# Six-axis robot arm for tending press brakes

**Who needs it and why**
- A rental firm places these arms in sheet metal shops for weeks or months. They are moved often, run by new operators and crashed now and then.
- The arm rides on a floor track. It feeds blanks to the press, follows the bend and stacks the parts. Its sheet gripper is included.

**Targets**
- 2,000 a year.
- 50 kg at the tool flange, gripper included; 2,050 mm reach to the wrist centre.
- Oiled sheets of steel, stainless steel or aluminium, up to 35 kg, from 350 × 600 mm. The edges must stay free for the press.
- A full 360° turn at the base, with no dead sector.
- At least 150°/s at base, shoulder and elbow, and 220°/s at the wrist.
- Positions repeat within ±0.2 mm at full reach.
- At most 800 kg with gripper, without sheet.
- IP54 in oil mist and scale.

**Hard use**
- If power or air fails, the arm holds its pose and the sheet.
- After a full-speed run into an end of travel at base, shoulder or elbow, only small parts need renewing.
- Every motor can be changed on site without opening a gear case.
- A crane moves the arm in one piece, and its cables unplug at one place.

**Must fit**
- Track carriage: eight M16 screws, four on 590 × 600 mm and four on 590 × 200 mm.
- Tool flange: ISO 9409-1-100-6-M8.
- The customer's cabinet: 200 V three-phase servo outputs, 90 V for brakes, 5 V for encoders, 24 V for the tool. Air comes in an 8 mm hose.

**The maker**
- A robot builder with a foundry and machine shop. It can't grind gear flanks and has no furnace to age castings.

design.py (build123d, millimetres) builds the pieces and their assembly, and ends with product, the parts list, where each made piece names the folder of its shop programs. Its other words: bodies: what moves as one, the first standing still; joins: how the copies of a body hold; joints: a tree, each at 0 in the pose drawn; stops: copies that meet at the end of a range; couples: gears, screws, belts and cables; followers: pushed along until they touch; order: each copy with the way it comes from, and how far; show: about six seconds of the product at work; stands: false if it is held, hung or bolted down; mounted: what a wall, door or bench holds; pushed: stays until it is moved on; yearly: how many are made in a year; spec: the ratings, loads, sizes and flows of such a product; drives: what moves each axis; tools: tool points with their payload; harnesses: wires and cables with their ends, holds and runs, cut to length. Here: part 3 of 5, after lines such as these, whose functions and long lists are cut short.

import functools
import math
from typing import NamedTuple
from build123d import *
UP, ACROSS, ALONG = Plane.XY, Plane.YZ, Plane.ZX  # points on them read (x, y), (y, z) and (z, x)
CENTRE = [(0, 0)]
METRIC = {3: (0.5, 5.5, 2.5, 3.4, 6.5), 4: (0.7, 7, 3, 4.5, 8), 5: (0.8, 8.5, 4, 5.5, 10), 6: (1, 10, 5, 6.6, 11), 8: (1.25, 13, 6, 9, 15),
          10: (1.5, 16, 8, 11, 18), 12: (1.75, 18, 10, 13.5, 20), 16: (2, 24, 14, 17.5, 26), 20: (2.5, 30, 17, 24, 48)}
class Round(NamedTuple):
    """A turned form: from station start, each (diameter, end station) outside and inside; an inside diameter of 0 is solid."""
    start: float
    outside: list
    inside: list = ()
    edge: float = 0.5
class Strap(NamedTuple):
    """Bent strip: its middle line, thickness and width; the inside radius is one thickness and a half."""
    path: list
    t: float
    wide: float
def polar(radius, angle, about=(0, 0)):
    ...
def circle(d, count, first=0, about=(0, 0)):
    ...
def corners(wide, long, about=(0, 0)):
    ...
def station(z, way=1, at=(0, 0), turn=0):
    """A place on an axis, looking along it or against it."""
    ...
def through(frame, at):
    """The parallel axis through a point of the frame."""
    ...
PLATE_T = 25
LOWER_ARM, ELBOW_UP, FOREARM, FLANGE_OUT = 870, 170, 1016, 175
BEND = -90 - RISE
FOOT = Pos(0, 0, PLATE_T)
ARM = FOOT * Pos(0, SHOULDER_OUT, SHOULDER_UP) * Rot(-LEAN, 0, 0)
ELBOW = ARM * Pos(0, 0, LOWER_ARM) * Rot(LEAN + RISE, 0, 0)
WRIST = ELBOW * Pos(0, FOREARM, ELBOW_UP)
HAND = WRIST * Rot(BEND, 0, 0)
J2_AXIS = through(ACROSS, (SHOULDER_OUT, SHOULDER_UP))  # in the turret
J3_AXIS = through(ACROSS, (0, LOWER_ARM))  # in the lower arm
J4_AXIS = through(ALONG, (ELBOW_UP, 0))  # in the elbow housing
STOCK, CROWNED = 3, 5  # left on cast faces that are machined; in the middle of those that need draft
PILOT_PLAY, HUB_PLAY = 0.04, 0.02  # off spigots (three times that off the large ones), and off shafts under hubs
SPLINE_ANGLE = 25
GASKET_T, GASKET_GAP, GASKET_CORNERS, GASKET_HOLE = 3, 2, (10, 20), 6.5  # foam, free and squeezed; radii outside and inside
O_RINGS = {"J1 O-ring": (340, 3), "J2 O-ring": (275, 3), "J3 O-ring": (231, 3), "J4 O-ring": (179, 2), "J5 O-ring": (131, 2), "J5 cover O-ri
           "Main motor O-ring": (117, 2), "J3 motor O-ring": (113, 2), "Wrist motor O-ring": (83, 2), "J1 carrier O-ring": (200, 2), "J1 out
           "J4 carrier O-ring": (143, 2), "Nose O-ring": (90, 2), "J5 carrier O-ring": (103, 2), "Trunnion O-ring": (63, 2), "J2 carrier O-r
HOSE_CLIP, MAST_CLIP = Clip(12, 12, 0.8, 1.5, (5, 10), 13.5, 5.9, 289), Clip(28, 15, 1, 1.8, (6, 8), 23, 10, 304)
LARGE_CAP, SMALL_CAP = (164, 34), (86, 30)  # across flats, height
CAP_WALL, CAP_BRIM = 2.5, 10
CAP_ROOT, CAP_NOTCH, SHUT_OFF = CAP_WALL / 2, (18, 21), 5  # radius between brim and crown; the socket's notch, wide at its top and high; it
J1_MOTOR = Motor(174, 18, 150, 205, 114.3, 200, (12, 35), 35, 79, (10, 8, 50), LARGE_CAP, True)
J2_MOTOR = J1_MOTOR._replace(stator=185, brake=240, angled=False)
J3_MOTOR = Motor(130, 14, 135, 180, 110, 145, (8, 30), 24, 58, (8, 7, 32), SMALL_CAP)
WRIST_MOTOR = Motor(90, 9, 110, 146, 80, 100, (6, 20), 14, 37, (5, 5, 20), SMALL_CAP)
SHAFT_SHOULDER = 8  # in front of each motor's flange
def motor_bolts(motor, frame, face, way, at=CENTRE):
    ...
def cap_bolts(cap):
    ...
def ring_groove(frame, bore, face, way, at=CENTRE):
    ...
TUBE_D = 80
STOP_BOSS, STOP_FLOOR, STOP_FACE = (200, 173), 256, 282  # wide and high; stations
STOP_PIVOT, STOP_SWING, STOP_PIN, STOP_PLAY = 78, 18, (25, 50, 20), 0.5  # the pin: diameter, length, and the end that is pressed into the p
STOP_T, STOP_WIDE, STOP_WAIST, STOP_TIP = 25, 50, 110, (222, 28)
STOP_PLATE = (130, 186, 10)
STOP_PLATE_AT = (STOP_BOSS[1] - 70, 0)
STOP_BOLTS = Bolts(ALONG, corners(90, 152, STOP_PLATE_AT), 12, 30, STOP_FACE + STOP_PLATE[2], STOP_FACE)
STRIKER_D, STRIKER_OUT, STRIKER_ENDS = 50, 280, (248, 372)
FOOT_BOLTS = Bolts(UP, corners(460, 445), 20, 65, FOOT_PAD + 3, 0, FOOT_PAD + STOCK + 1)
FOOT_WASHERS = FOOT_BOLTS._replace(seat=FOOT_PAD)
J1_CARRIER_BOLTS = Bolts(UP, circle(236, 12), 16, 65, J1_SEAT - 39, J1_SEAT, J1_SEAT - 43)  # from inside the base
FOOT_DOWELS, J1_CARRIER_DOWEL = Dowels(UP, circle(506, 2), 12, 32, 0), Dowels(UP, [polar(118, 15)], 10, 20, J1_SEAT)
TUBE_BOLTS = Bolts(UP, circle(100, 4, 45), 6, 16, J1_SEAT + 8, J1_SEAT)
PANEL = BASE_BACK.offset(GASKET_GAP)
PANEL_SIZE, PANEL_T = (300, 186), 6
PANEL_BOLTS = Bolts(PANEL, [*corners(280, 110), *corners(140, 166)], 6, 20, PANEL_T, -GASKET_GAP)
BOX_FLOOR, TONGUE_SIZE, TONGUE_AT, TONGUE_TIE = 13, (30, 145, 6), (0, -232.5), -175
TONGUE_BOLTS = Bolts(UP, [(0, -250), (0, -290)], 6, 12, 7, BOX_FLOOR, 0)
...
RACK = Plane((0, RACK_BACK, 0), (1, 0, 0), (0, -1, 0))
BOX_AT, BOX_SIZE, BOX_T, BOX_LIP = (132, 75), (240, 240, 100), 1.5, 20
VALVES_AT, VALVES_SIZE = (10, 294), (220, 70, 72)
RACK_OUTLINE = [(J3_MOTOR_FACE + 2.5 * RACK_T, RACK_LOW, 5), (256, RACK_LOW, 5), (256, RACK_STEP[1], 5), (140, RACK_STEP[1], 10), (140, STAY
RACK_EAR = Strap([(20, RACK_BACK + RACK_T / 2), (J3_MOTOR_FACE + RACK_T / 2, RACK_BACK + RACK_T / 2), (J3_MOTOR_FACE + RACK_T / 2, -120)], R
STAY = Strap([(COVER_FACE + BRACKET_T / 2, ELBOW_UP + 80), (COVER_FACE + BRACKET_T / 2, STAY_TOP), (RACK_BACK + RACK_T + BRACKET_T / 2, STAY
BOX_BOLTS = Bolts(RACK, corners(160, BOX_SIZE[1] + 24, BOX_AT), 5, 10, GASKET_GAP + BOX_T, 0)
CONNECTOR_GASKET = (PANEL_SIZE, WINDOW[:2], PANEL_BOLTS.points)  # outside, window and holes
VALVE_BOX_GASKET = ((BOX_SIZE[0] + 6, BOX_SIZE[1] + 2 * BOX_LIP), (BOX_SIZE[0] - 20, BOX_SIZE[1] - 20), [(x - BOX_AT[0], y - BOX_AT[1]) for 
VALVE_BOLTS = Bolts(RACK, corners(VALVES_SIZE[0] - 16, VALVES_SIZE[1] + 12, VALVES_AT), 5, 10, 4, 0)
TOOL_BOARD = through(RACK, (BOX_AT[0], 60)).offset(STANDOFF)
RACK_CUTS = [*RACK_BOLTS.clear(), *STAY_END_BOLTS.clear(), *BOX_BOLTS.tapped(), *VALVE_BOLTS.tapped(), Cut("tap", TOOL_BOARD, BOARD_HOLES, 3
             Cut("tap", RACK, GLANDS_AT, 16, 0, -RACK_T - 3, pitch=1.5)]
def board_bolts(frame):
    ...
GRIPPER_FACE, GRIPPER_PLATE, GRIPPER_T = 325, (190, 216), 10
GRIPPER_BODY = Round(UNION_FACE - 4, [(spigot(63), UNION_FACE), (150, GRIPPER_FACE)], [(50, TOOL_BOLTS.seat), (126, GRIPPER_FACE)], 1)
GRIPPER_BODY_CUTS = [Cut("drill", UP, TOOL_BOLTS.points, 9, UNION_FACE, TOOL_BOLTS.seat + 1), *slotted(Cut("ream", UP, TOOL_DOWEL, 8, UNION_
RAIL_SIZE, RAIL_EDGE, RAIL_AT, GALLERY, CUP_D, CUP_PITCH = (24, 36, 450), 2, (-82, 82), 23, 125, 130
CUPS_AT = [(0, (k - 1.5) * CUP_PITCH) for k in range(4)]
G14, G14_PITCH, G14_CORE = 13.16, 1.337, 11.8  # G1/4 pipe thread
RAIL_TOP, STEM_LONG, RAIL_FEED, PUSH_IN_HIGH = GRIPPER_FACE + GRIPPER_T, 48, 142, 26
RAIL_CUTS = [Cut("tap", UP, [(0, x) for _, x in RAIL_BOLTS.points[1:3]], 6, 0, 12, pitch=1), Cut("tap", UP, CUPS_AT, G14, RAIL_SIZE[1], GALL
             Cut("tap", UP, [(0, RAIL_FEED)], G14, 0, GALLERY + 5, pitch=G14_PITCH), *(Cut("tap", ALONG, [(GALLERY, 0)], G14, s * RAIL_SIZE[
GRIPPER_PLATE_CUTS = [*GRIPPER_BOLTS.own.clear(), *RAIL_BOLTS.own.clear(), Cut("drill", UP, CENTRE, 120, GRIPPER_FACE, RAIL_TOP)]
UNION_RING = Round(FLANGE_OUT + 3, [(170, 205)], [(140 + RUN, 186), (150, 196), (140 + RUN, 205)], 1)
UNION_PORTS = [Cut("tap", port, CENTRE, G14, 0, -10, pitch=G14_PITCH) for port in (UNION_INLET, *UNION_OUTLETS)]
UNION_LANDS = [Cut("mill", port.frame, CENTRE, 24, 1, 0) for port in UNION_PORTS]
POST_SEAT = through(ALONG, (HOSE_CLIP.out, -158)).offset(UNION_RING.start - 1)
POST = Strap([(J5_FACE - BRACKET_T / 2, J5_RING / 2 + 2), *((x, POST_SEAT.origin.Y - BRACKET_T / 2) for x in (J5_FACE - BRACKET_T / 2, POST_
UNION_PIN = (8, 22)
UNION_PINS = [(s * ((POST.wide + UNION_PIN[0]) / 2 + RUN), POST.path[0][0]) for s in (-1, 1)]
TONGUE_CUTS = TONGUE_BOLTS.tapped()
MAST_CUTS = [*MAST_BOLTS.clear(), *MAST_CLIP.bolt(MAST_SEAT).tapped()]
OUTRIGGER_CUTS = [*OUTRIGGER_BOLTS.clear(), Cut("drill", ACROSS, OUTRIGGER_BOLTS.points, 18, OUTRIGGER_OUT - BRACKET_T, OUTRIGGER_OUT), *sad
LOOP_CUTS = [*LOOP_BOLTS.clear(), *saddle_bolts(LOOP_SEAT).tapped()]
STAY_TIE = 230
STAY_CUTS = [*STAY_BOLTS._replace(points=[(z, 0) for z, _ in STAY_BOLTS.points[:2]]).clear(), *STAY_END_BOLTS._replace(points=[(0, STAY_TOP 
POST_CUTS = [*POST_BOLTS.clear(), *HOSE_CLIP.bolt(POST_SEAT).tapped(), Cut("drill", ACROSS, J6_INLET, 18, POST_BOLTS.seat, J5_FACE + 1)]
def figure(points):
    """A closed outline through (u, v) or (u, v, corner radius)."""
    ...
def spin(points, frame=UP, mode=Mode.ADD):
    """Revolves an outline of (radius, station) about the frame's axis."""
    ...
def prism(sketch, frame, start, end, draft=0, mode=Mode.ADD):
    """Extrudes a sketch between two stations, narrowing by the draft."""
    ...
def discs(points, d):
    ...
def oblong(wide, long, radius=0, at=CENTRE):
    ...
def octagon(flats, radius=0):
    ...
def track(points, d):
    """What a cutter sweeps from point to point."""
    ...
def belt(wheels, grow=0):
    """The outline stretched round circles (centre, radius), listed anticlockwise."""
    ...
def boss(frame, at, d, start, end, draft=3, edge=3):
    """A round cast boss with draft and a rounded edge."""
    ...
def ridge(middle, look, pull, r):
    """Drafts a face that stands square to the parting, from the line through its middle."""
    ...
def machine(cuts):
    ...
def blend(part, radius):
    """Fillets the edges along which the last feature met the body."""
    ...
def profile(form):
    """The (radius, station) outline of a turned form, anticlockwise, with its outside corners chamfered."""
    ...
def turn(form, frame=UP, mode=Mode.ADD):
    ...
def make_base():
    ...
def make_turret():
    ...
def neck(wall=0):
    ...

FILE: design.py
@functools.cache
def elbow_skin():
    with BuildPart() as skin:
        prism(belt(CASE_OUTLINE, 0.5), J4_AXIS, CASE_FACE + STOCK, CASE_BACK + 2, 1)
        fillet(skin.faces().sort_by(Axis.Y)[0].edges(), 5)
        boss(J4_AXIS, (0, 0), 54, CASE_BACK + 6, TAIL_BOSS)
        add(neck())
        blend(skin, NECK_ROOT)
        for at in MOTORS_AT:
            prism(oblong(WRIST_MOTOR.square, WRIST_MOTOR.square, 20, [at]), J4_AXIS, CASE_BACK + 10, CASE_BACK - STOCK, 2)
        spin([(0, J3_FACE - STOCK), (J3_RING / 2, J3_FACE - STOCK), (J3_RING / 2 + 1, ELBOW_PARTING), (J3_RING / 2, -48, 20), (124, J3_MOTOR_FACE + STOCK), (0, J3_MOTOR_FACE + STOCK)], ACROSS)
        blend(skin, 5)
        prism(figure(J3_LUG), ACROSS, -60, LOOP_FACE - STOCK)
        prism(discs(CENTRE, J3_RING + 12), ACROSS, J3_FACE - STOCK, LOOP_FACE - STOCK, mode=Mode.SUBTRACT)
        prism(track(LOOP_BOLTS.points, 44), ACROSS, -84, LOOP_FACE - STOCK, 4)
    return skin.part


@functools.cache
def elbow_room():
    with BuildPart() as room:
        add(neck(NECK_WALL))
        prism(discs(CENTRE, J3_RING), ACROSS, -150, 100, mode=Mode.SUBTRACT)
        prism(belt(CASE_OUTLINE), J4_AXIS, CASE_BACK - 8, CASE_FACE, mode=Mode.SUBTRACT)
        prism(oblong(400, 400), ALONG, 204, CASE_FACE, mode=Mode.SUBTRACT)
        prism(discs(CENTRE, 76), J4_AXIS, TAIL_BOSS - 8, CASE_FACE, mode=Mode.SUBTRACT)
        prism(discs([NECK_HOLE], 36), ACROSS, -50, 30)
        prism(belt(CASE_OUTLINE, -CASE_RIM), J4_AXIS, CASE_FLOOR, CASE_FACE + 30)
        prism(discs(MOTORS_AT, 72), J4_AXIS, CASE_BACK - 20, CASE_FLOOR)
        spin([(0, -140), (112, -140), (114, J3_FACE + 35), (107, J3_FACE + 35), (107, J3_WALL, 3), (52, J3_WALL), (50, 0), (0, 0)], ACROSS)
    return room.part


def make_elbow_housing():
    with BuildPart() as housing:
        add(elbow_skin())
        add(elbow_room(), mode=Mode.SUBTRACT)
        machine(ELBOW_CUTS)
    return housing.part


@functools.cache
def case_cover_skin():
    with BuildPart() as skin:
        prism(belt(CASE_OUTLINE, 0.5), UP, CASE_FACE - STOCK, COVER_FACE + STOCK, 2)
        spin([(0, CASE_FACE - STOCK), (41, CASE_FACE - STOCK), (42, COVER_FACE + STOCK), (0, COVER_FACE + STOCK)], mode=Mode.SUBTRACT)
    return skin.part


def make_gear_case_cover():
    with BuildPart() as cover:
        add(case_cover_skin())
        machine(COVER_CUTS)
    return cover.part


@functools.cache
def forearm_skin():
    root, nose = FOREARM_R
    with BuildPart() as skin:
        spin([(0, J4_FACE - CROWNED), (J4_RING / 2 + 1, J4_FACE - CROWNED), (J4_RING / 2 + 1, J4_FACE + 19, 1), (J4_PILOT / 2 - 3, J4_FACE + 21, 4), (root + 2, J4_FACE + 36, 20), (root, J4_FACE + 80, 200), (nose + 2, NOSE - 110, 200),
              (nose - 3, NOSE - 60, 100), (nose - 3, NOSE - 21, 4), (WRIST_FLANGE / 2 + 1, NOSE - 19, 1), (WRIST_FLANGE / 2 + 1, NOSE + CROWNED), (0, NOSE + CROWNED)], FOREARM_AXIS)
        prism(track([(0, 0), (-HOSE_CLIP.out, 0)], 24), CLIP_SEAT, -20, 0, 5)
        ridge((0, 0, J4_FACE - CROWNED), (0, 0, -1), (1, 0, 0), J4_RING)
        ridge((0, 0, NOSE + CROWNED), (0, 0, 1), (1, 0, 0), WRIST_FLANGE)
    return skin.part


@functools.cache
def forearm_room():
    root, nose = (r - FOREARM_WALL for r in FOREARM_R)
    with BuildPart() as room:
        spin([(0, J4_FACE - 40), (root, J4_FACE - 40), (root, J4_FACE + 80, 200), (nose + 2, NOSE - 110, 200), (nose - 4, NOSE - 50, 30), (25, NOSE - 18, 6), (25, NOSE + 40), (0, NOSE + 40)])
        ridge((0, 0, J4_FACE - 40), (0, 0, -1), (1, 0, 0), J4_RING)
        ridge((0, 0, NOSE + 40), (0, 0, 1), (1, 0, 0), WRIST_FLANGE)
    return room.part


def make_forearm():
    with BuildPart() as forearm:
        add(forearm_skin())
        add(forearm_room(), mode=Mode.SUBTRACT)
        machine(FOREARM_CUTS)
    return forearm.part


@functools.cache
def wrist_body_skin():
    with BuildPart() as skin:
        spin([(0, WRIST_BACK - CROWNED), (WRIST_FLANGE / 2, WRIST_BACK - CROWNED), (WRIST_FLANGE / 2, WRIST_BACK + 15, 3), (42, WRIST_BACK + 19, 10), (37.5, -104, 60), (37.5, 0), (0, 0)], ALONG)
        spin([(0, J5_SEAT - 3 - CROWNED), (60, J5_SEAT - 3 - CROWNED), (60, -20, 4), (41, -17, 5), (39, TRUNNION_SEAT + CROWNED), (0, TRUNNION_SEAT + CROWNED)], ACROSS)
        for middle in ((0, WRIST_BACK - CROWNED, 0), (J5_SEAT - 3 - CROWNED, 0, 0), (TRUNNION_SEAT + CROWNED, 0, 0)):
            ridge(middle, middle, (0, 0, 1), 75)
    return skin.part


@functools.cache
def wrist_body_room():
    with BuildPart() as room:
        spin([(0, -70), (27, -70), (27, 25, 4), (16, 25), (16, 70), (0, 70)], ACROSS)
        spin([(0, WRIST_BACK - 30), (26.75, WRIST_BACK - 30), (26.75, -10, 4), (0, -10)], ALONG)
        for middle in ((0, WRIST_BACK - 30, 0), (-70, 0, 0), (70, 0, 0)):
            ridge(middle, middle, (0, 0, 1), 35)
    return room.part


def make_wrist_body():
    with BuildPart() as body:
        add(wrist_body_skin())
        add(wrist_body_room(), mode=Mode.SUBTRACT)
        machine(WRIST_BODY_CUTS)
    return body.part


@functools.cache
def swing_skin():
    with BuildPart() as skin:
        spin([(0, 64), (18, 64, 8), (J6_RING / 2, 102, 8), (J6_RING / 2, J6_FACE + CROWNED), (0, J6_FACE + CROWNED)], ALONG)
        ridge((0, J6_FACE + CROWNED, 0), (0, 1, 0), (1, 0, 0), J6_RING)
        prism(belt([(UPPER_AT, 26), ((104, -22), 18), ((104, 22), 18)]), ACROSS, FORK[0] - 4, FORK[1] + 4)
        prism(belt([((0, 0), J5_RING / 2 + 2), ((72, 0), 51)]), ACROSS, FORK[0], J5_FACE - STOCK, 2)
        prism(belt(LID_OUTLINE, 0.3), ACROSS, FORK[1], LID_FACE + STOCK, 1.5)
    return skin.part


@functools.cache
def swing_room():
    with BuildPart() as room:
        spin([(0, -95), (62, -95), (63, J5_FACE), (63, -15, 4), (39, -13), (39, LID_FACE), (38, 105), (0, 105)], ACROSS)
    return room.part


def make_swing_housing():
    with BuildPart() as housing:
        add(swing_skin())
        add(swing_room(), mode=Mode.SUBTRACT)
        machine(SWING_CUTS)
    return housing.part


def gear_lid_hollow():
    with BuildPart() as hollow:
        prism(belt(LID_OUTLINE, -16), UP, LID_FACE - STOCK, LID_CROWN - 7, 5)
        fillet(hollow.faces().sort_by(Axis.Z)[-1].edges(), 2)
    return hollow.part


@functools.cache
def gear_lid_skin():
    with BuildPart() as skin:
        prism(belt(LID_OUTLINE, -10), UP, LID_FACE, LID_CROWN + STOCK, 5)
        fillet(skin.faces().sort_by(Axis.Z)[-1].edges(), 6)
        prism(belt(LID_OUTLINE, -0.5), UP, LID_FACE - STOCK, LID_FACE + 9, 3)
        blend(skin, 2)
        add(gear_lid_hollow(), mode=Mode.SUBTRACT)
        boss(UP, IDLER_AT, 24, LID_CROWN - 5, IDLER_TEETH.end - 2, edge=1)
    return skin.part


def make_gear_lid():
    with BuildPart() as lid:
        add(gear_lid_skin())
        machine(LID_CUTS)
    return lid.part


# ---------------------------------------------------------------- Gears
def flank(module, count, low, high, play, angle=20):
    """Points (radius, degrees from the middle of the gap) up an involute flank; low and high in modules from the pitch circle."""
    pitch = module * count / 2
    base = pitch * math.cos(math.radians(angle))
    roll = lambda r: math.tan(a := math.acos(min(base / r, 1))) - a
    radii = [pitch + module * (low + (high - low) * k / 6) for k in range(7)]
    return [(r, math.degrees((math.pi * module / 2 + play) / (2 * pitch) + roll(r) - roll(pitch))) for r in radii]


def flanks(count, side):
    """All flanks in turn, anticlockwise, with a tooth on +x."""
    return [[polar(r, (k - s / 2) * 360 / count + s * a) for r, a in side[::s]] for k in range(count) for s in (1, -1)]


def toothed_outline(count, side):
    rise, fall, following = flanks(count, side)[:3]
    with BuildLine() as tooth:
        Spline(*rise)
        Line(rise[-1], fall[0])
        Spline(*fall)
        Line(fall[-1], following[0])
    with BuildSketch() as outline:
        make_face([edge.rotate(Axis.Z, k * 360 / count) for k in range(count) for edge in tooth.edges()])
    return outline.sketch


def hub_flank(spline):
    return flank(spline.module, spline.count, -1, 0.95, 0, SPLINE_ANGLE)


def spline_hub(spline, start, end):
    prism(toothed_outline(spline.count, hub_flank(spline)), UP, start, end, mode=Mode.SUBTRACT)


def spline_shaft(spline, frame=UP):
    gaps = discs(CENTRE, spline.tips + 2 * spline.module) - toothed_outline(spline.count, flank(spline.module, spline.count, -1.25, 0.95, spline.play, SPLINE_ANGLE))
    prism(gaps, frame, spline.start, spline.end, mode=Mode.SUBTRACT)


def keyway(key, start, end):
    prism(oblong(key.roof, key.wide, at=[(key.roof / 2, 0)]), UP, start, end, mode=Mode.SUBTRACT)


def spur_gear(blank, teeth, key=None, spline=None, cuts=()):
    with BuildPart() as toothed:
        prism(toothed_outline(teeth.count, flank(teeth.module, teeth.count, -1.25, 1.02, teeth.play)), UP, blank.start - 1, blank.outside[-1][1] + 1)
    with BuildPart() as gear:
        turn(blank)
        add(toothed.part, mode=Mode.INTERSECT)
        if key:
            keyway(key, blank.start, blank.outside[-1][1])
        if spline:
            spline_hub(spline, blank.start, blank.outside[-1][1])
        machine(cuts)
    return gear.part


def on_cone(along, above):
    """(radius, station) of a point so far along a mitre gear's pitch cone and so far above it."""
    return (along + above) / math.sqrt(2), (along - above) / math.sqrt(2)


def bevel_blank(bevel):
    heel = bevel.module * bevel.count / math.sqrt(2)
    toe, tip = (on_cone(s, BEVEL_DEPTH[0] * bevel.module * s / heel) for s in (heel - bevel.wide, heel))
    back = dict.fromkeys((r, bevel.back) for r in (bevel.module * bevel.count - bevel.back, bevel.hub.outside[0][0] / 2))
    return [toe, tip, *back, *profile(bevel.hub)[2:], (sum(toe) - bevel.hub.start, bevel.hub.start)]


def bevel_flank(bevel):
    """One flank of the gap on +x, from root to beyond the tip, at the heel; the flank's lines run to the apex."""
    heel = bevel.module * bevel.count / math.sqrt(2)
    points = [polar(r, a) for r, a in flank(bevel.module, bevel.count * math.sqrt(2), -BEVEL_DEPTH[1], BEVEL_DEPTH[0] + 0.15, BEVEL_PLAY)]
    return [Vector(on_cone(heel, u - heel)[0], v, on_cone(heel, u - heel)[1]) for u, v in points]


def bevel_gear(bevel, spline=None, cuts=()):
    side = bevel_flank(bevel)
    ends = []
    for size in (0.55, 1.1):
        left, right = ([Vector(p.X, s * p.Y, p.Z) * size for p in side] for s in (1, -1))
        ends.append(Wire([Edge.make_spline(left), Edge.make_line(left[-1], right[-1]), Edge.make_spline(right[::-1]), Edge.make_line(right[0], left[0])]))
    with BuildPart() as gear:
        spin(bevel_blank(bevel))
        with PolarLocations(0, bevel.count, 180 / bevel.count):
            add(Solid.make_loft(ends, ruled=True), mode=Mode.SUBTRACT)
        if spline:
            spline_hub(spline, bevel.hub.start, spline.end)
        machine(cuts)
    return gear.part


def make_centre_gear():
    return spur_gear(CENTRE_GEAR, CENTRE_TEETH, cuts=CENTRE_GEAR_BOLTS.clear())


def make_j1_pinion():
    return spur_gear(J1_PINION, PINION_TEETH, motor_key(J1_MOTOR))


def make_wrist_pinion(joint):
    return spur_gear(WRIST_PINIONS[joint], WRIST_PINION_TEETH[joint], motor_key(WRIST_MOTOR))


def make_wheel(joint):
    return spur_gear(WHEELS[joint], WHEEL_TEETH[joint], spline=WHEEL_SPLINES[joint])


def pinion_shaft(blank, teeth):
    with BuildPart() as shaft:
        add(spur_gear(blank, teeth, cuts=JOURNAL_CUTS))
        spline_shaft(SEAT_SPLINE)
    return shaft.part

def make_cross_gear():
    return pinion_shaft(CROSS_GEAR, CROSS_TEETH)


def make_idler():
    return spur_gear(IDLER, IDLER_TEETH)


def make_upper_gear():
    return pinion_shaft(UPPER_GEAR, UPPER_TEETH)


# ---------------------------------------------------------------- Turned pieces
def turned(form, cuts=()):
    with BuildPart() as piece:
        turn(form)
        machine(cuts)
    return piece.part


def make_cable_tube():
    return turned(CABLE_TUBE, TUBE_BOLTS.clear())


def splined(form, splines, frame=UP, cuts=()):
    with BuildPart() as shaft:
        turn(form)
        for spline in splines:
            spline_shaft(spline, frame)
        machine(cuts)
    return shaft.part


def make_middle_tube():
    return splined(MIDDLE_TUBE, [WHEEL_SPLINES["J5"], TUBE_SPLINE])


def make_inner_shaft():
    with BuildPart() as shaft:
        turn(INNER_SHAFT)
        spline_shaft(WHEEL_SPLINES["J6"])
        spline_hub(STEM_SPLINE, SHAFT_NOSE - SOCKET_DEEP[0], SHAFT_NOSE)
        machine(INNER_SHAFT_CUTS)
    return shaft.part


def make_j5_bevel_quill():
    with BuildPart() as quill:
        turn(J5_QUILL)
        spline_hub(TUBE_SPLINE, *QUILL_SOCKET)
        machine(QUILL_CUTS)
    return quill.part


def make_quill_nut():
    return turned(QUILL_NUT, QUILL_NUT_CUTS)


def make_j6_bevel_shaft():
    return splined(J6_BEVEL_SHAFT, [SEAT_SPLINE, STEM_SPLINE], cuts=JOURNAL_CUTS)


def make_stop_pivot():
    return turned(PIVOT_PIN)


def make_striker_pin():
    return turned(STRIKER)


def slug(stop):
    """A crush slug's turned form, and the hole for its screw."""
    return Round(0, [(stop.d, stop.long)]), SLUG_BOLT._replace(top=stop.long).clear()


def make_stop_slug(stop):
    return turned(*slug(stop))


def make_neck_sleeve():
    return turned(NECK_SLEEVE, NECK_SLEEVE_CUTS)


def make_bearing_spacer():
    return turned(SPACER)


def make_trunnion():
    return turned(TRUNNION, TRUNNION_BOLTS.own.clear())


def make_cartridge():
    return turned(CARTRIDGE, CARTRIDGE_BOLTS.own.clear())


def make_idler_pin():
    return turned(IDLER_PIN)


def make_j5_cover():
    with BuildPart() as cover:
        spin(J5_COVER)
        machine(J5_COVER_CUTS)
    return cover.part


def make_tool_flange():
    return turned(TOOL_FLANGE, TOOL_FLANGE_CUTS)


def make_gripper_body():
    return turned(GRIPPER_BODY, GRIPPER_BODY_CUTS)


# ---------------------------------------------------------------- Plates and bent sheet
def fold(strap, frame):
    """Extrudes a bent strip to both sides of the frame."""
    path, sides = [Vector(*p) for p in strap.path], ([], [])
    ways = [(b - a).normalized() for a, b in zip(path, path[1:])]
    for p, before, after in zip(path, ways[:1] + ways, ways + ways[-1:]):
        left, bend = (before + after).rotate(Axis.Z, 90) / (1 + before.dot(after)), before.cross(after).Z
        for side, s in zip(sides, (1, -1)):
            q = p + left * (s * strap.t / 2)
            side.append((q.X, q.Y, strap.t * (1.5 if s * bend > 0 else 2.5)) if abs(bend) > 0.01 else (q.X, q.Y))
    prism(figure(sides[0] + sides[1][::-1]), frame, -strap.wide / 2, strap.wide / 2)


def bracket(strap, frame, cuts):
    with BuildPart() as piece:
        fold(strap, frame)
        machine(cuts)
    return piece.part


def make_carriage_plate():
    with BuildPart() as plate:
        prism(oblong(*PLATE_SIZE, 20), UP, -PLATE_T, 0)
        machine(PLATE_CUTS)
    return plate.part


def make_stop_lever():
    with BuildPart() as lever:
        (long, tip), half = STOP_TIP, STOP_WIDE / 2
        side = [(long, tip / 2, 12), (STOP_WAIST, half), (0, half)]
        prism(figure([*side, *((u, -v, *r) for u, v, *r in side[::-1])]), UP, 0, STOP_T)
        prism(discs(CENTRE, STOP_WIDE), UP, 0, STOP_T)
        machine(STOP_CUTS)
    return lever.part


def make_stop_plate():
    with BuildPart() as plate:
        prism(oblong(*STOP_PLATE[:2], 12, [STOP_PLATE_AT]), UP, STOP_FACE, STOP_BOLTS.seat)
        machine(STOP_PLATE_CUTS)
    return plate.part


def gasket(outside, window, holes):
    with BuildPart() as frame:
        prism(oblong(*outside, GASKET_CORNERS[0]), UP, 0, GASKET_T)
        prism(oblong(*window, GASKET_CORNERS[1]), UP, 0, GASKET_T, mode=Mode.SUBTRACT)
        prism(discs(holes, GASKET_HOLE), UP, 0, GASKET_T, mode=Mode.SUBTRACT)
    return frame.part


def make_tube_collar():
    outside, bore, high = COLLAR
    return turned(Round(0, [(outside, high)], [(bore, high)], 0))


def make_connector_gasket():
    return gasket(*CONNECTOR_GASKET)


def make_valve_box_gasket():
    return gasket(*VALVE_BOX_GASKET)


def make_connector_plate():
    with BuildPart() as plate:
        prism(oblong(*PANEL_SIZE, 10), UP, 0, PANEL_T)
        for at, pitch in SOCKETS.values():
            prism(oblong(35, pitch - 17, 3, [at]), UP, 0, PANEL_T, mode=Mode.SUBTRACT)  # cut-outs of the size 16B and 24B bulkhead housings
        machine(PANEL_CUTS)
    return plate.part


def make_harness_tongue():
    with BuildPart() as tongue:
        prism(oblong(*TONGUE_SIZE[:2], 6, [TONGUE_AT]), UP, BOX_FLOOR, BOX_FLOOR + TONGUE_SIZE[2])
        prism(discs([(s * TONGUE_SIZE[0] / 2, TONGUE_TIE) for s in (-1, 1)], 10), UP, BOX_FLOOR, BOX_FLOOR + TONGUE_SIZE[2], mode=Mode.SUBTRACT)  # notches that keep the tie
        machine(TONGUE_CUTS)
    return tongue.part


def make_harness_mast():
    return bracket(MAST, SIDE.offset(-MAST_Y), MAST_CUTS)


def make_sleeve_post():
    (front, level), (low, high) = TREE_BOLTS.points[0], TREE_TIES
    with BuildPart() as post:
        prism(oblong(24, high - low + 30, 5, [(TREE_Y, (low + high) / 2)]), ACROSS, TREE_FACE, TREE_BOLTS.seat)
        prism(oblong(front + 10 - TREE_Y, 22, 5, [((front + 10 + TREE_Y) / 2, level)]), ACROSS, TREE_FACE, TREE_BOLTS.seat)
        machine(TREE_BOLTS.clear())
    return post.part


def make_outrigger():
    return bracket(OUTRIGGER, SIDE, OUTRIGGER_CUTS)


def make_loop_bracket():
    return bracket(LOOP_BRACKET, LOOP, LOOP_CUTS)


def make_saddle():
    return bracket(SADDLE, SIDE, saddle_bolts(UP).clear())


def make_harness_guard():
    return bracket(SADDLE._replace(wide=GUARD_LONG), SIDE, GUARD_BOLTS.own.clear())


def make_stay():
    with BuildPart() as stay:
        fold(STAY, ACROSS)
        prism(oblong(12, 6, 2, [(0, STAY_TIE + s) for s in (-12, 12)]), UP, STAY_TOP - BRACKET_T, STAY_TOP + BRACKET_T, mode=Mode.SUBTRACT)  # for cable ties
        machine(STAY_CUTS)
    return stay.part


def make_equipment_plate():
    with BuildPart() as plate:
        prism(figure(RACK_OUTLINE), RACK, 0, -RACK_T)
        fold(RACK_EAR, UP)
        machine(RACK_CUTS)
    return plate.part


def make_valve_box():
    (wide, high, deep), half = BOX_SIZE, BOX_T / 2
    with BuildPart() as box:
        fold(Strap([(s * u, v) for s in (-1, 1) for u, v in [(high / 2 - half, deep - half), (high / 2 - half, half), (high / 2 + BOX_LIP, half)][::s]], BOX_T, wide - 5 * BOX_T), ACROSS)
        fold(Strap([(s * (wide / 2 - half), v) for s in (-1, 1) for v in (deep - half, 0)[::s]], BOX_T, high - 5 * BOX_T), SIDE)
        machine(BOX_BOLTS._replace(frame=through(UP, (-BOX_AT[0], -BOX_AT[1])).offset(-GASKET_GAP)).clear())  # the corners are closed with seam sealer
    return box.part


def make_gripper_plate():
    with BuildPart() as plate:
        prism(oblong(*GRIPPER_PLATE, 12), UP, GRIPPER_FACE, RAIL_TOP)
        machine(GRIPPER_PLATE_CUTS)
    return plate.part


def make_hose_post():
    return bracket(POST, UP, POST_CUTS)


def make_vacuum_rail():
    wide, high, long = RAIL_SIZE
    with BuildPart() as rail:
        prism(oblong(high, wide, RAIL_EDGE, [(high / 2, 0)]), ALONG, -long / 2, long / 2)
        prism(discs([(GALLERY, 0)], G14_CORE), ALONG, -long / 2, long / 2, mode=Mode.SUBTRACT)
        machine(RAIL_CUTS)
    return rail.part


# ---------------------------------------------------------------- Mouldings and boards
def cap_crown(cap, wall=0):
    """The outside of an encoder cap with its brim; with a wall, the room under it."""
    with BuildPart() as crown:
        prism(octagon(cap[0] - 2 * CAP_BRIM - 2 * wall, 12 - wall), UP, 0, cap[1] - wall, 4)
        fillet(crown.faces().sort_by(Axis.Z)[-1].edges(), 5 - wall)
        prism(octagon(cap[0], 8), UP, -wall, CAP_WALL - wall)
        fillet(crown.faces().filter_by(Axis.Z).sort_by(Axis.Z)[1].inner_wires()[0].edges(), CAP_ROOT + wall)
    return crown.part


def cap_notch(cap):
    """The way out for the encoder's socket; the mould's halves shut on its leaning sides and end."""
    half, high = CAP_NOTCH[0] / 2, CAP_NOTCH[1]
    lean, end = high * math.tan(math.radians(SHUT_OFF)), cap[0] / 2 + 1
    with BuildPart() as notch:
        prism(figure([(-half - lean, 0), (half + lean, 0), (half, high, 6), (-half, high, 6)]), ACROSS, 0, end + lean)
        prism(figure([(end + lean, 0), (end + lean, high), (end, high)]), SIDE, -2 * half, 2 * half, mode=Mode.SUBTRACT)
    return notch.part


def make_encoder_cap(cap):
    with BuildPart() as piece:
        add(cap_crown(cap))
        add([cap_crown(cap, CAP_WALL), cap_notch(cap)], mode=Mode.SUBTRACT)
        machine(cap_bolts(cap).clear())
    return piece.part


def make_board():
    with BuildPart() as board:
        prism(oblong(*BOARD_SIZE), UP, 0, BOARD_T)
        prism(discs(BOARD_HOLES, 3.2), UP, 0, BOARD_T, mode=Mode.SUBTRACT)
    return board.part


# ---------------------------------------------------------------- Bought units
def power_socket(motor):
    """Diameter, mouth's distance from the axis, and station: M40 on the turret's motors, M23 on J3's, M17 on the wrist motors."""
    d, out, back = {174: (40, 22, 28), 130: (23, 16, 24), 90: (17, 16, 24)}[motor.square]
    return d, motor.square / 2 + out, motor.stator - back


def power_mouth(motor):
    d, out, at = power_socket(motor)
    return Plane((out + 2, d, at), (0, 0, 1), (0, 1, 0)) if motor.angled else through(ACROSS, (0, at)).offset(out)


def encoder_socket(motor):
    return 12, motor.cap[0] / 2 + 4, motor.brake + 12


def shaft_thread(motor):
    return end_thread(-motor.reach, -1, {35: 10, 24: 8, 14: 5}[motor.shaft], {35: 24, 24: 20, 14: 13}[motor.shaft])


def make_stator(motor):
    d, mouth, at = power_socket(motor)
    with BuildPart() as stator:
        prism(oblong(motor.square, motor.square, motor.square / 9), UP, 0, motor.flange)
        prism(octagon(motor.square - 2, 4), UP, motor.flange, motor.stator)
        chamfer(stator.faces().sort_by(Axis.Z)[-1].edges(), 1)
        turn(Round(-5, [(spigot(motor.pilot), 1)]))
        prism(oblong(d + 6, d + 6, 3, [(0, at)]), ACROSS, 0, mouth if motor.angled else motor.square / 2 + 3)
        turn(Round(-1.5 * d, [(d, 0)]), power_mouth(motor))
        turn(Round(-6, [(motor.shaft + 6 + RUN, motor.flange + 8), (motor.square / 2 + 1, motor.stator - 14), (motor.shaft + RUN, motor.stator)], edge=0), mode=Mode.SUBTRACT)
        machine([ring_groove(UP, round(motor.pilot) + 3, 0, 1), *motor_bolts(motor, UP, 0, 1).clear()])
    return stator.part


def make_rotor(motor):
    disc = (motor.stator + motor.brake) / 2
    return turned(Round(-motor.reach, [(motor.shaft - HUB_PLAY, -SHAFT_SHOULDER), (motor.shaft + 6, motor.flange + 8 + RUN), (motor.square / 2, motor.stator - 14 - RUN), (motor.shaft, disc - 3),
                                       (0.7 * motor.square, disc + 3), (10, motor.brake + 16)]), [motor_key(motor).seat(), shaft_thread(motor)])


def make_brake(motor):
    disc = (motor.stator + motor.brake) / 2
    with BuildPart() as brake:
        prism(octagon(motor.square - 2, 4), UP, motor.stator, motor.brake)
        turn(Round(motor.stator, [(motor.shaft + 2, disc - 3 - RUN), (0.7 * motor.square + 2, disc + 3 + RUN), (12, motor.brake)], edge=0), mode=Mode.SUBTRACT)
        machine(cap_bolts(motor.cap)._replace(frame=UP.offset(motor.brake)).tapped())
    return brake.part


def make_encoder(motor):
    d, mouth, at = encoder_socket(motor)
    with BuildPart() as encoder:
        turn(Round(motor.brake, [(0.6 * motor.cap[0], motor.brake + 24)], [(10 + RUN, motor.brake + 17), (0, motor.brake + 24)], 1))
        turn(Round(20, [(16, mouth - 10), (d, mouth)]), through(ACROSS, (0, at)))
    return encoder.part


def make_input_gear(form, motor):
    with BuildPart() as gear:
        turn(form)
        keyway(motor_key(motor), form.inside[-2][1], form.inside[-1][1])
    return gear.part


def make_bearing_rings(bore, outside, wide):
    split = (bore + outside) / 2
    return turned(Round(0, [(split, wide)], [(bore, wide)], 0.3)), turned(Round(0, [(outside, wide)], [(split + RUN, wide)], 0.3))


def make_needle_bearing(bore, outside, wide, count, needle=2, wall=1):
    """The cage with its needles, and the drawn cup."""
    middle, room = (bore + needle) / 2, wide - 2 * wall
    with BuildPart() as needles:
        Cylinder(middle + 0.25 * needle, room - 0.2)
        Cylinder(middle - 0.2 * needle, room, mode=Mode.SUBTRACT)
        with PolarLocations(middle, count):
            Cylinder(needle / 2 - 0.01, room - 0.4 * needle - 0.6)
    with BuildPart() as cup:
        Cylinder(outside / 2, wide)
        fillet(cup.edges().filter_by(GeomType.CIRCLE), 0.8 * wall)
        Cylinder(outside / 2 - wall, room, mode=Mode.SUBTRACT)
        Cylinder(bore / 2 + 0.2 * needle, wide, mode=Mode.SUBTRACT)
    return Pos(0, 0, wide / 2) * needles.part, Pos(0, 0, wide / 2) * cup.part


def make_shaft_seal(d, outside, wide):
    r, h = d / 2, (outside - d) / 2
    ring = [(0.93, 0), (1, 0.1), (1, 0.9), (0.93, 1), (0.76, 1), (0.72, 0.95), (0.72, 0.28)]
    lip = [(0.3, 0.28), (0.25, 0.42), (0.4, 0.6), (0.36, 0.88), (0.23, 0.95), (0, 0.72), (0.2, 0.28), (0.22, 0)]
    with BuildPart() as seal:
        spin([(r + a * h, b * wide) for a, b in ring] + [(r + a * wide, b * wide) for a, b in lip])
    return seal.part


def make_o_ring(bore, cord):
    with BuildPart() as ring:
        Torus((bore + cord) / 2, cord / 2)
    return ring.part


@functools.cache
def make_screw(d, length, washer=None):
    """ISO 4762; washer: diameter and thickness of a captive one."""
    _, head, key, _, _ = METRIC[d]
    under = washer[1] if washer else 0
    with BuildPart() as screw:
        turn(Round(under - length, [(d, 0), *([washer] if washer else []), (head, under + d)], edge=0))
        chamfer(screw.edges().filter_by(GeomType.CIRCLE).sort_by(Axis.Z)[-1], d / 10)
        with BuildSketch(Plane.XY.offset(under + d)):
            RegularPolygon(key / 2, 6, major_radius=False)
        extrude(amount=-0.55 * d, mode=Mode.SUBTRACT)
    return screw.part


@functools.cache
def make_key(wide, high, long):
    with BuildPart() as key:
        prism(track([(0, (wide - long) / 2), (0, (long - wide) / 2)], wide), ACROSS, 0, high)
    return key.part


def make_circlip(groove, outside, t):
    with BuildPart() as clip:
        turn(Round(0, [(outside, t)], [(groove, t)], 0))
        prism(oblong(outside, 3, at=[(-outside / 2, 0)]), UP, 0, t, mode=Mode.SUBTRACT)
    return clip.part


@functools.cache
def make_dowel(d, length):
    return turned(Round(0, [(d, length)], edge=d / 10))


def make_shim(bore, outside):
    return turned(Round(0, [(outside, SHIM)], [(bore + RUN, SHIM)], 0))


def make_fitting(form, flats, high):
    """A screwed-in fitting: its turned form, with a hexagon standing on z = 0."""
    with BuildPart() as fitting:
        turn(form._replace(inside=()))
        with BuildSketch():
            RegularPolygon(flats / 2, 6, major_radius=False)
        extrude(amount=high)
        for (d, end), start in zip(form.inside, [form.start, *(z for _, z in form.inside)]):
            if d:
                prism(discs(CENTRE, d), UP, start, end, mode=Mode.SUBTRACT)
    return fitting.part


def make_grease_nipple():
    """DIN 71412 A, M10x1."""
    with BuildPart() as nipple:
        spin([(0, -5.5), (4.4, -5.5), (5, -4.9), (5, 3), (3, 3), (2.45, 4.4), (2.45, 5.8), (3.25, 6.8), (3.25, 7.9), (1.6, 10.5), (1, 10.5), (1, 10), (0, 10)])
        with BuildSketch():
            RegularPolygon(5.5, 6, major_radius=False, rotation=30)
        extrude(amount=3)
        with Locations((0, 0, 9.6)):
            Sphere(0.9)
        prism(discs(CENTRE, 2.5), UP, -5.5, 3, mode=Mode.SUBTRACT)
    return nipple.part


def make_socketed(form, key, deep):
    """A shoulder screw or a plug, with the hexagon socket in its top."""
    with BuildPart() as screw:
        turn(form)
        with BuildSketch(Plane.XY.offset(form.outside[-1][1])):
            RegularPolygon(key / 2, 6, major_radius=False)
        extrude(amount=-deep, mode=Mode.SUBTRACT)
    return screw.part


def make_clip(clip):
    """A P-clip's band and its liner; the bundle runs along y."""
    wide, t, rubber, legs = clip.wide, clip.t, clip.rubber, clip.out + clip.wide / 2
    r, bend, upper = clip.up - t / 2, 1.5 + t / 2, 1.5 * t + 0.2
    fall = math.degrees(math.asin((clip.up - upper - bend) / (r + bend)))
    knee = polar(r + bend, fall)[0]
    with BuildPart() as band:
        with BuildLine(SIDE) as path:
            Line((legs, t / 2), (0, t / 2))
            CenterArc((0, clip.up), r, -90, -270 - fall)
            CenterArc((knee, upper + bend), bend, 180 - fall, 90 + fall)
            Line((knee, upper), (legs, upper))
        with BuildSketch(Plane((legs, 0, t / 2), (0, 1, 0), (-1, 0, 0))):
            Rectangle(wide, t)
        sweep(path=path.line)
        with Locations((clip.out, 0)):
            Cylinder(clip.screw[0] / 2 + 0.2, 10, mode=Mode.SUBTRACT)
        fillet(band.edges().filter_by(Axis.Z).group_by(Axis.X)[-1], 0.4 * wide)
    with BuildPart() as liner:
        with BuildSketch(ACROSS) as channel:
            with Locations((0, rubber / 2)):
                Rectangle(wide + 2.4, 2 * t + rubber)
            with Locations((0, t / 2)):
                Rectangle(wide + RUN, t + RUN, mode=Mode.SUBTRACT)
            with Locations((0, -0.5)):
                Rectangle(wide - 4, 1.2, mode=Mode.SUBTRACT)
        extrude(amount=clip.straight)
        revolve(channel.sketch, Axis((0, 0, clip.up), (0, 1, 0)), clip.arc)
        split(bisect_by=UP)
    return band.part, liner.part


def make_suction_cup():
    r = CUP_D / 2
    outer = [(20, -6), (20, -13), (r - 5, -25), (r - 5, -29), (38, -38), (38, -42), (r, -60)]
    inner = [(r - 4, -60), (32, -43), (32, -36), (r - 14, -27.5), (17, -17), (6.5, -17), (6.5, -6)]
    with BuildPart() as cup:
        spin(outer + inner)
        prism(discs(CENTRE, CUP_D - 12), UP, -59, -56)
        prism(discs([*CENTRE, *circle(r, 6)], 14), UP, -59, -56, mode=Mode.SUBTRACT)  # the tread that grips through the oil
    return cup.part


def make_union_ring():
    with BuildPart() as ring:
        turn(UNION_RING)
        for at in UNION_PINS:
            turn(Round(UNION_RING.start - UNION_PIN[1], [(UNION_PIN[0], UNION_RING.start + 2)], edge=1), through(UP, at))
        machine([UNION_LANDS[0], UNION_PORTS[0]])
    return ring.part


def make_socket_housing(pitch):
    with BuildPart() as housing:
        prism(oblong(43, pitch + 10, 4), UP, PANEL_T, PANEL_T + 4)
        prism(oblong(43, pitch - 10, 6), UP, PANEL_T, PANEL_T + 29)
        prism(discs([(s * (pitch / 2 - 22), PANEL_T + 18) for s in (-1, 1)], 7), ACROSS, -25, 25)
        prism(oblong(34, pitch - 19, 3), UP, 0, 40, mode=Mode.SUBTRACT)
        machine(SOCKET_BOLTS.own._replace(points=corners(32, pitch)).clear())
    return housing.part


def make_socket_insert(pitch, *fields):
    """fields: each group of contacts, by its middle, pitch, columns and rows."""
    with BuildPart() as insert:
        prism(oblong(34, pitch - 19, 3), UP, -6, PANEL_T + 27)
        with BuildSketch(Plane.XY.offset(PANEL_T + 27)):
            for middle, step, columns, rows in fields:
                with Locations((0, middle)), GridLocations(step, step, columns, rows):
                    Rectangle(0.4 * step, 0.4 * step)
        extrude(amount=-6, mode=Mode.SUBTRACT)
    return insert.part


def make_battery_box():
    with BuildPart() as box:
        prism(oblong(76, 76, 10, [BATTERY_AT]), UP, PANEL_T, 66)
        prism(oblong(80, 80, 12, [BATTERY_AT]), UP, 66, 76)
        prism(oblong(54, 102, 6, [BATTERY_AT]), UP, PANEL_T, BATTERY_BOLTS.seat)
        prism(discs([(BATTERY_AT[0], -22)], 9), UP, PANEL_T, -1)
        machine(BATTERY_BOLTS.own.clear())
    return box.part


def make_valve_island():
    (wide, high, deep), (x, z) = VALVES_SIZE, VALVES_AT
    with BuildPart() as island:
        prism(oblong(wide, high, 3, [VALVES_AT]), UP, 0, 34)
        prism(oblong(16, high + 24, 3, [(x + s * (wide / 2 - 8), z) for s in (-1, 1)]), UP, 0, VALVE_BOLTS.seat)
        prism(oblong(20, high - 6, 2, [(x + k * 24 - 24, z) for k in range(-3, 3)]), UP, 34, deep - 12)
        prism(discs([(x + k * 24 - 24, z + 16) for k in range(-3, 3)], 15), UP, deep - 12, deep)
        prism(oblong(58, high - 6, 4, [(x + 76, z)]), UP, 34, deep)
        machine(VALVE_BOLTS.own.clear())
    return island.part


# ---------------------------------------------------------------- Places
def meshed(turned_by, count, other, toward):
    """How far a spur gear is turned to mesh with one that is turned so, from which it lies in that direction."""
    return toward + 180 + 180 / other + (toward - turned_by) * count / other


SHOULDER, SHOULDER_ARM = FOOT * J2_AXIS.location, ARM * ACROSS.location
ELBOW_ARM, ELBOW_CASE = ARM * J3_AXIS.location, ELBOW * ACROSS.location
ROLL, BEND_BODY, BEND_CASE, TURN = ELBOW * J4_AXIS.location, WRIST * ACROSS.location, HAND * ACROSS.location, HAND * ALONG.location
ON_PANEL, ON_RACK, ON_STOP = FOOT * PANEL.location, ELBOW * RACK.location, FOOT * STOP.location * Rot(0, 0, STOP_SWING)
ON_FOREARM = ROLL * Rot(0, 0, -90)
HOSE_CLIPS, ON_MAST = [HOSE_CLIP.place(ON_FOREARM, CLIP_SEAT), HOSE_CLIP.place(HAND, POST_SEAT)], MAST_CLIP.place(FOOT, MAST_SEAT)
IDLER_TURN = meshed(-BEND, CROSS_TEETH.count, IDLER_TEETH.count, 0)
UPPER_TURN = meshed(IDLER_TURN, IDLER_TEETH.count, UPPER_TEETH.count, 0)
WHEEL_TURNS = {"J4": 0, "J5": 270 + 180 / J5_BEVEL.count, "J6": 180 / J6_BEVEL.count}
SHAFTS = {j: ROLL * Rot(0, 0, a) for j, a in WHEEL_TURNS.items()}

J5_INPUT, J6_INPUT = BEND_BODY * Rot(0, 0, 180), TURN * Rot(0, 0, 90 + 180 / J6_BEVEL.count - UPPER_TURN)
ON_IDLER, ON_UPPER = BEND_CASE * Pos(*IDLER_AT), BEND_CASE * Pos(*UPPER_AT)
CROSS_SHAFTS = [BEND_BODY, ON_UPPER * Rot(0, 0, UPPER_TURN)]
J5_BEVELS = [SHAFTS["J5"] * station(FOREARM, -1), J5_INPUT * station(0, -1)]
J6_BEVELS = [SHAFTS["J6"] * station(FOREARM, -1), *CROSS_SHAFTS, J6_INPUT * station(UPPER_AT[0])]
MOTORS = {"J1": (J1_MOTOR, FOOT * station(J1_MOTOR_FACE, 1, J1_MOTOR_AT)), "J2": (J2_MOTOR, SHOULDER * station(J2_MOTOR_FACE, turn=180)), "J3": (J3_MOTOR, ELBOW_CASE * station(J3_MOTOR_FACE, turn=270)),
          **{j: (WRIST_MOTOR, ROLL * station(CASE_BACK, -1, at, 90 * (j == "J6"))) for j, at in zip(MOTOR_ANGLES, MOTORS_AT)}}
J1_ROTOR = FOOT * station(0, 1, J1_MOTOR_AT, meshed(0, CENTRE_TEETH.count, PINION_TEETH.count, -90))
WRIST_ROTORS = {j: ROLL * station(0, 1, at, meshed(WHEEL_TURNS[j], *WRIST_PAIRS[j][::-1], a)) for (j, a), at in zip(MOTOR_ANGLES.items(), MOTORS_AT)}
WRIST_MOTORS = [MOTORS[j][1] for j in MOTOR_ANGLES]
CAPS = [place * station(motor.brake) for motor, place in MOTORS.values()]
INLETS = [FOOT * station(DECK - 1, 1, *J1_PORTS), SHOULDER * station(J2_MOTOR_FACE, 1, J2_PORTS[0]), ELBOW_CASE * station(J3_MOTOR_FACE, 1, J3_PORTS[0]), ROLL * station(COVER_FACE, 1, CASE_PORTS[0]),
          BEND_CASE * station(LID_CROWN, 1, LID_PORTS[0]), BEND_CASE * station(J5_CROWN, -1), BEND_CASE * station(J5_FACE, -1, *J6_INLET)]
OUTLETS = [FOOT * J1_OUTLET.location * station(J1_OUTLET_FACE), *(ARM * port.frame.location * station(port.top, -1) for port in HUB_OUTLETS), ROLL * station(COVER_FACE, 1, CASE_PORTS[1]),
           BEND_CASE * station(LID_CROWN, 1, LID_PORTS[1]), WRIST * station(J5_OUTLET_FACE, -1, *J5_OUTLET), TURN * station(J6_SEAT, 1, *J6_OUTLET)]
BASE_PLUGS = [FOOT * holes.frame.location * station(holes.top, 1, p) for holes in (ROOF_HOLES, RIB_HOLES) for p in holes.points]
EARTHS = [FOOT * station(BASE_ROOF, -1, BASE_EARTH), ARM * ARM_EARTH.location]
SLUGS = [ARM * seat.location for seat in SLUG_SEATS]
RAILS = [TURN * station(RAIL_TOP, 1, (z, 0), 180 * (z > 0)) for z in RAIL_AT]
STEMS = [rail * station(RAIL_SIZE[1], 1, at) for rail in RAILS for at in CUPS_AT]
RAIL_ENDS = [rail * ALONG.location * station(s * RAIL_SIZE[2] / 2, s, (GALLERY, 0)) for rail in RAILS for s in (-1, 1)]
FITTINGS = [*(TURN * port.frame.location for port in UNION_PORTS), *(rail * station(0, -1, (0, RAIL_FEED)) for rail in RAILS)]
BOARDS = [(FOOT, ENCODER_BOARD), (ELBOW, TOOL_BOARD)]
BEARINGS = {"Centre gear bearing": (100, 125, 13), "Tube bearing": (30, 55, 13), "Neck bearing": (40, 62, 24), "Trunnion bearing": (70, 90, 10), "Shaft bearing": (12, 28, 8), "Quill bearing": (12, 28, 8)}
NEEDLE_BEARINGS = {"Idler needle bearing": (12, 18, 12, 17)}  # inner: the caged needles; outer: the cup


def screws(bolts, *links):
    return [place * make_screw(bolts.d, bolts.length, bolts.washer) for link in links for place in bolts.places(link)]


def dowelled(*joints):
    return [place * make_dowel(dowels.d, dowels.length) for link, dowels in joints for place in dowels.places(link)]


def seated(groove):
    """Where an O-ring lies on its groove's floor."""
    return groove.frame.location * station(groove.bottom + math.copysign(1, groove.top - groove.bottom), 1, *groove.points)


def keyed(place, key):
    return place * key.place() * make_key(key.wide, key.high, key.long)


if __name__ == "__main__":
    bearings = {name: make_bearing_rings(*size) for name, size in BEARINGS.items()} | {name: make_needle_bearing(*size) for name, size in NEEDLE_BEARINGS.items()}
    inner, outer = ({name: parts[k] for name, parts in bearings.items()} for k in (0, 1))
    o_ring = {name: make_o_ring(*size) for name, size in O_RINGS.items()}
    wrist_stator, wrist_rotor, wrist_brake, wrist_encoder = (make(WRIST_MOTOR) for make in (make_stator, make_rotor, make_brake, make_encoder))
    large_cap, small_cap = make_encoder_cap(LARGE_CAP), make_encoder_cap(SMALL_CAP)
    j6_bevel, spacer, shim = bevel_gear(J6_BEVEL, J6_BEVEL_SPLINE), make_bearing_spacer(), make_shim(12, 18)
    saddle, stay, rail, cup = make_saddle(), make_stay(), make_vacuum_rail(), make_suction_cup()
    end_screw = make_screw(5, 12, (18, 1.2))
    cover_dowel, lid_dowel = make_dowel(6, 20), make_dowel(4, 14)
    j2_slug, j3_slug = make_stop_slug(J2_STOP), make_stop_slug(J3_STOP)
    earth_stud, earth_nut = make_fitting(Round(-7, [(6, 15)]), 12, 4), make_fitting(Round(0, [(14, 1)], [(6, 6)], 0), 10, 6)
    nipple, (clip_band, clip_liner), (mast_band, mast_liner) = make_grease_nipple(), make_clip(HOSE_CLIP), make_clip(MAST_CLIP)
    grease_plug, rail_plug = make_socketed(Round(-8, [(10, 0)]), 5, 4), make_socketed(Round(-10, [(G14, 0)]), 7, 5)  # taper threads drawn parallel
    standoff = make_fitting(Round(-6, [(3, 1)], [(0, 5), (3, STANDOFF)]), 5.5, STANDOFF)
    gland = make_fitting(Round(-7, [(16, 1), (18.5, 23)], [(5.5, 23)], 1), 19, 5.5)  # body, seal and nut as one, closed on the cable
    push_in = make_fitting(Round(-7, [(G14, 1), (19.8, 23), (17, PUSH_IN_HIGH)], [(8, PUSH_IN_HIGH)]), 20, 5.5)
    stem = make_fitting(Round(-8, [(G14, 1), (17, STEM_LONG)], [(6, STEM_LONG - 12), (G14, STEM_LONG)]), 19, 8)
    cup_fitting = make_fitting(Round(-9.5, [(G14, 1), (13, 17), (18, 19)], [(6, 19)]), 17, 6)
    assembly = Compound(children=[
        FOOT * make_carriage_plate(),  # Carriage plate-1
        FOOT * make_base(),  # Base-1
        *[place * turned(Round(0, [(37, 3)], [(21, 3)], 0)) for place in FOOT_WASHERS.places(FOOT)],  # Foot washer
        *screws(FOOT_BOLTS, FOOT),  # Foot screw
        *dowelled((FOOT, FOOT_DOWELS)),  # Foot dowel
        *[place * grease_plug for place in BASE_PLUGS],  # Base plug
        ON_STOP * make_stop_lever(),  # Stop lever-1
        FOOT * ALONG.location * station(0, 1, (STOP_PIVOT, 0)) * make_stop_pivot(),  # Stop pivot-1
        FOOT * ALONG.location * make_stop_plate(),  # Stop plate-1
        *screws(STOP_BOLTS, FOOT),  # Stop screw
        ON_PANEL * station(-(GASKET_T + GASKET_GAP) / 2) * make_connector_gasket(),  # Connector gasket-1
        ON_PANEL * make_connector_plate(),  # Connector plate-1
        *screws(PANEL_BOLTS, FOOT),  # Connector plate screw
        ON_PANEL * Pos(*SOCKETS["Signal"][0]) * make_socket_housing(SOCKETS["Signal"][1]),  # Signal socket housing-1
        ON_PANEL * Pos(*SOCKETS["Power"][0]) * make_socket_housing(SOCKETS["Power"][1]),  # Power socket housing-1
        ON_PANEL * Pos(*SOCKETS["Signal"][0]) * make_socket_insert(SOCKETS["Signal"][1], (0, 6.5, 4, 10)),  # Signal socket insert-1
        ON_PANEL * Pos(*SOCKETS["Power"][0]) * make_socket_insert(SOCKETS["Power"][1], *POWER_FIELDS),  # Power socket insert-1
        *screws(SOCKET_BOLTS, FOOT),  # Socket screw
        ON_PANEL * make_battery_box(),  # Battery box-1
        *screws(BATTERY_BOLTS, FOOT),  # Battery box screw
        ON_PANEL * station(PANEL_T, 1, AIR_AT) * make_fitting(Round(-22, [(18, 1), (17, 20)], [(7, 20)]), 22, 6),  # Air inlet-1
        ON_PANEL * station(0, -1, AIR_AT) * make_fitting(Round(0, [(21, 5)], [(18, 5)]), 22, 5),  # Air inlet nut-1
        *[place * earth_stud for place in EARTHS],  # Earth stud
        *[place * station(5) * earth_nut for place in EARTHS],  # Earth nut
        FOOT * make_harness_tongue(),  # Harness tongue-1
        *screws(TONGUE_BOLTS, FOOT),  # Tongue screw
        FOOT * ENCODER_BOARD.location * make_board(),  # Encoder board-1
        ELBOW * TOOL_BOARD.location * make_board(),  # Tool board-1
        *[link * frame.location * station(-STANDOFF, 1, p) * standoff for link, frame in BOARDS for p in BOARD_HOLES],  # Standoff
        *[s for link, frame in BOARDS for s in screws(board_bolts(frame), link)],  # Board screw
        FOOT * seated(BASE_GROOVES["J1 carrier O-ring"]) * o_ring["J1 carrier O-ring"],  # J1 carrier O-ring-1
        FOOT * seated(BASE_GROOVES["Cable tube O-ring"]) * o_ring["Cable tube O-ring"],  # Cable tube O-ring-1
        FOOT * seated(BASE_GROOVES["J1 outlet O-ring"]) * o_ring["J1 outlet O-ring"],  # J1 outlet O-ring-1
        FOOT * make_cable_tube(),  # Cable tube-1
        *screws(TUBE_BOLTS, FOOT),  # Cable tube screw
        FOOT * station(CABLE_TUBE.start + 3) * make_tube_collar(),  # Tube collar-1
        FOOT * turned(J1_REDUCER[0], [*J1_CASE_BOLTS.clear(), J1_CASE_DOWEL.holes(-1)]),  # J1 reducer case-1
        FOOT * turned(J1_REDUCER[1], [*J1_CARRIER_BOLTS.tapped(), J1_CARRIER_DOWEL.holes(1), J1_PASSAGE._replace(bottom=CENTRE_TEETH.start)]),  # J1 reducer carrier-1
        FOOT * turned(J1_REDUCER[2], CENTRE_GEAR_BOLTS.tapped()),  # J1 reducer input-1
        *screws(J1_CARRIER_BOLTS, FOOT),  # J1 carrier screw
        *dowelled((FOOT, J1_CARRIER_DOWEL), (FOOT, J1_CASE_DOWEL), (ARM, J2_DOWEL), (ARM, J3_DOWEL)),  # Link dowel
        FOOT * station(325) * o_ring["J1 O-ring"],  # J1 O-ring-1
        FOOT * make_centre_gear(),  # Centre gear-1
        *screws(CENTRE_GEAR_BOLTS, FOOT),  # Centre gear screw
        FOOT * station(GEAR_ROOM[1]) * inner["Centre gear bearing"],  # Centre gear bearing inner-1
        FOOT * station(GEAR_ROOM[1]) * outer["Centre gear bearing"],  # Centre gear bearing outer-1
        FOOT * station(GEAR_ROOM[1] + 26, -1) * make_shaft_seal(TUBE_D, 100, 10),  # Cable tube seal-1
        FOOT * make_turret(),  # Turret-1
        *screws(J1_CASE_BOLTS, FOOT),  # J1 case screw
        FOOT * Pos(0, -STRIKER_OUT) * make_striker_pin(),  # Striker pin-1
        MOTORS["J1"][1] * make_stator(J1_MOTOR),  # J1 motor stator-1
        MOTORS["J1"][1] * make_brake(J1_MOTOR),  # J1 motor brake-1
        MOTORS["J1"][1] * make_encoder(J1_MOTOR),  # J1 motor encoder-1
        J1_ROTOR * station(J1_MOTOR_FACE) * make_rotor(J1_MOTOR),  # J1 motor rotor-1
        J1_ROTOR * make_j1_pinion(),  # J1 pinion-1
        J1_ROTOR * station(J1_PINION.inside[0][1], -1) * make_screw(10, 25, (44, 4)),  # J1 pinion screw-1
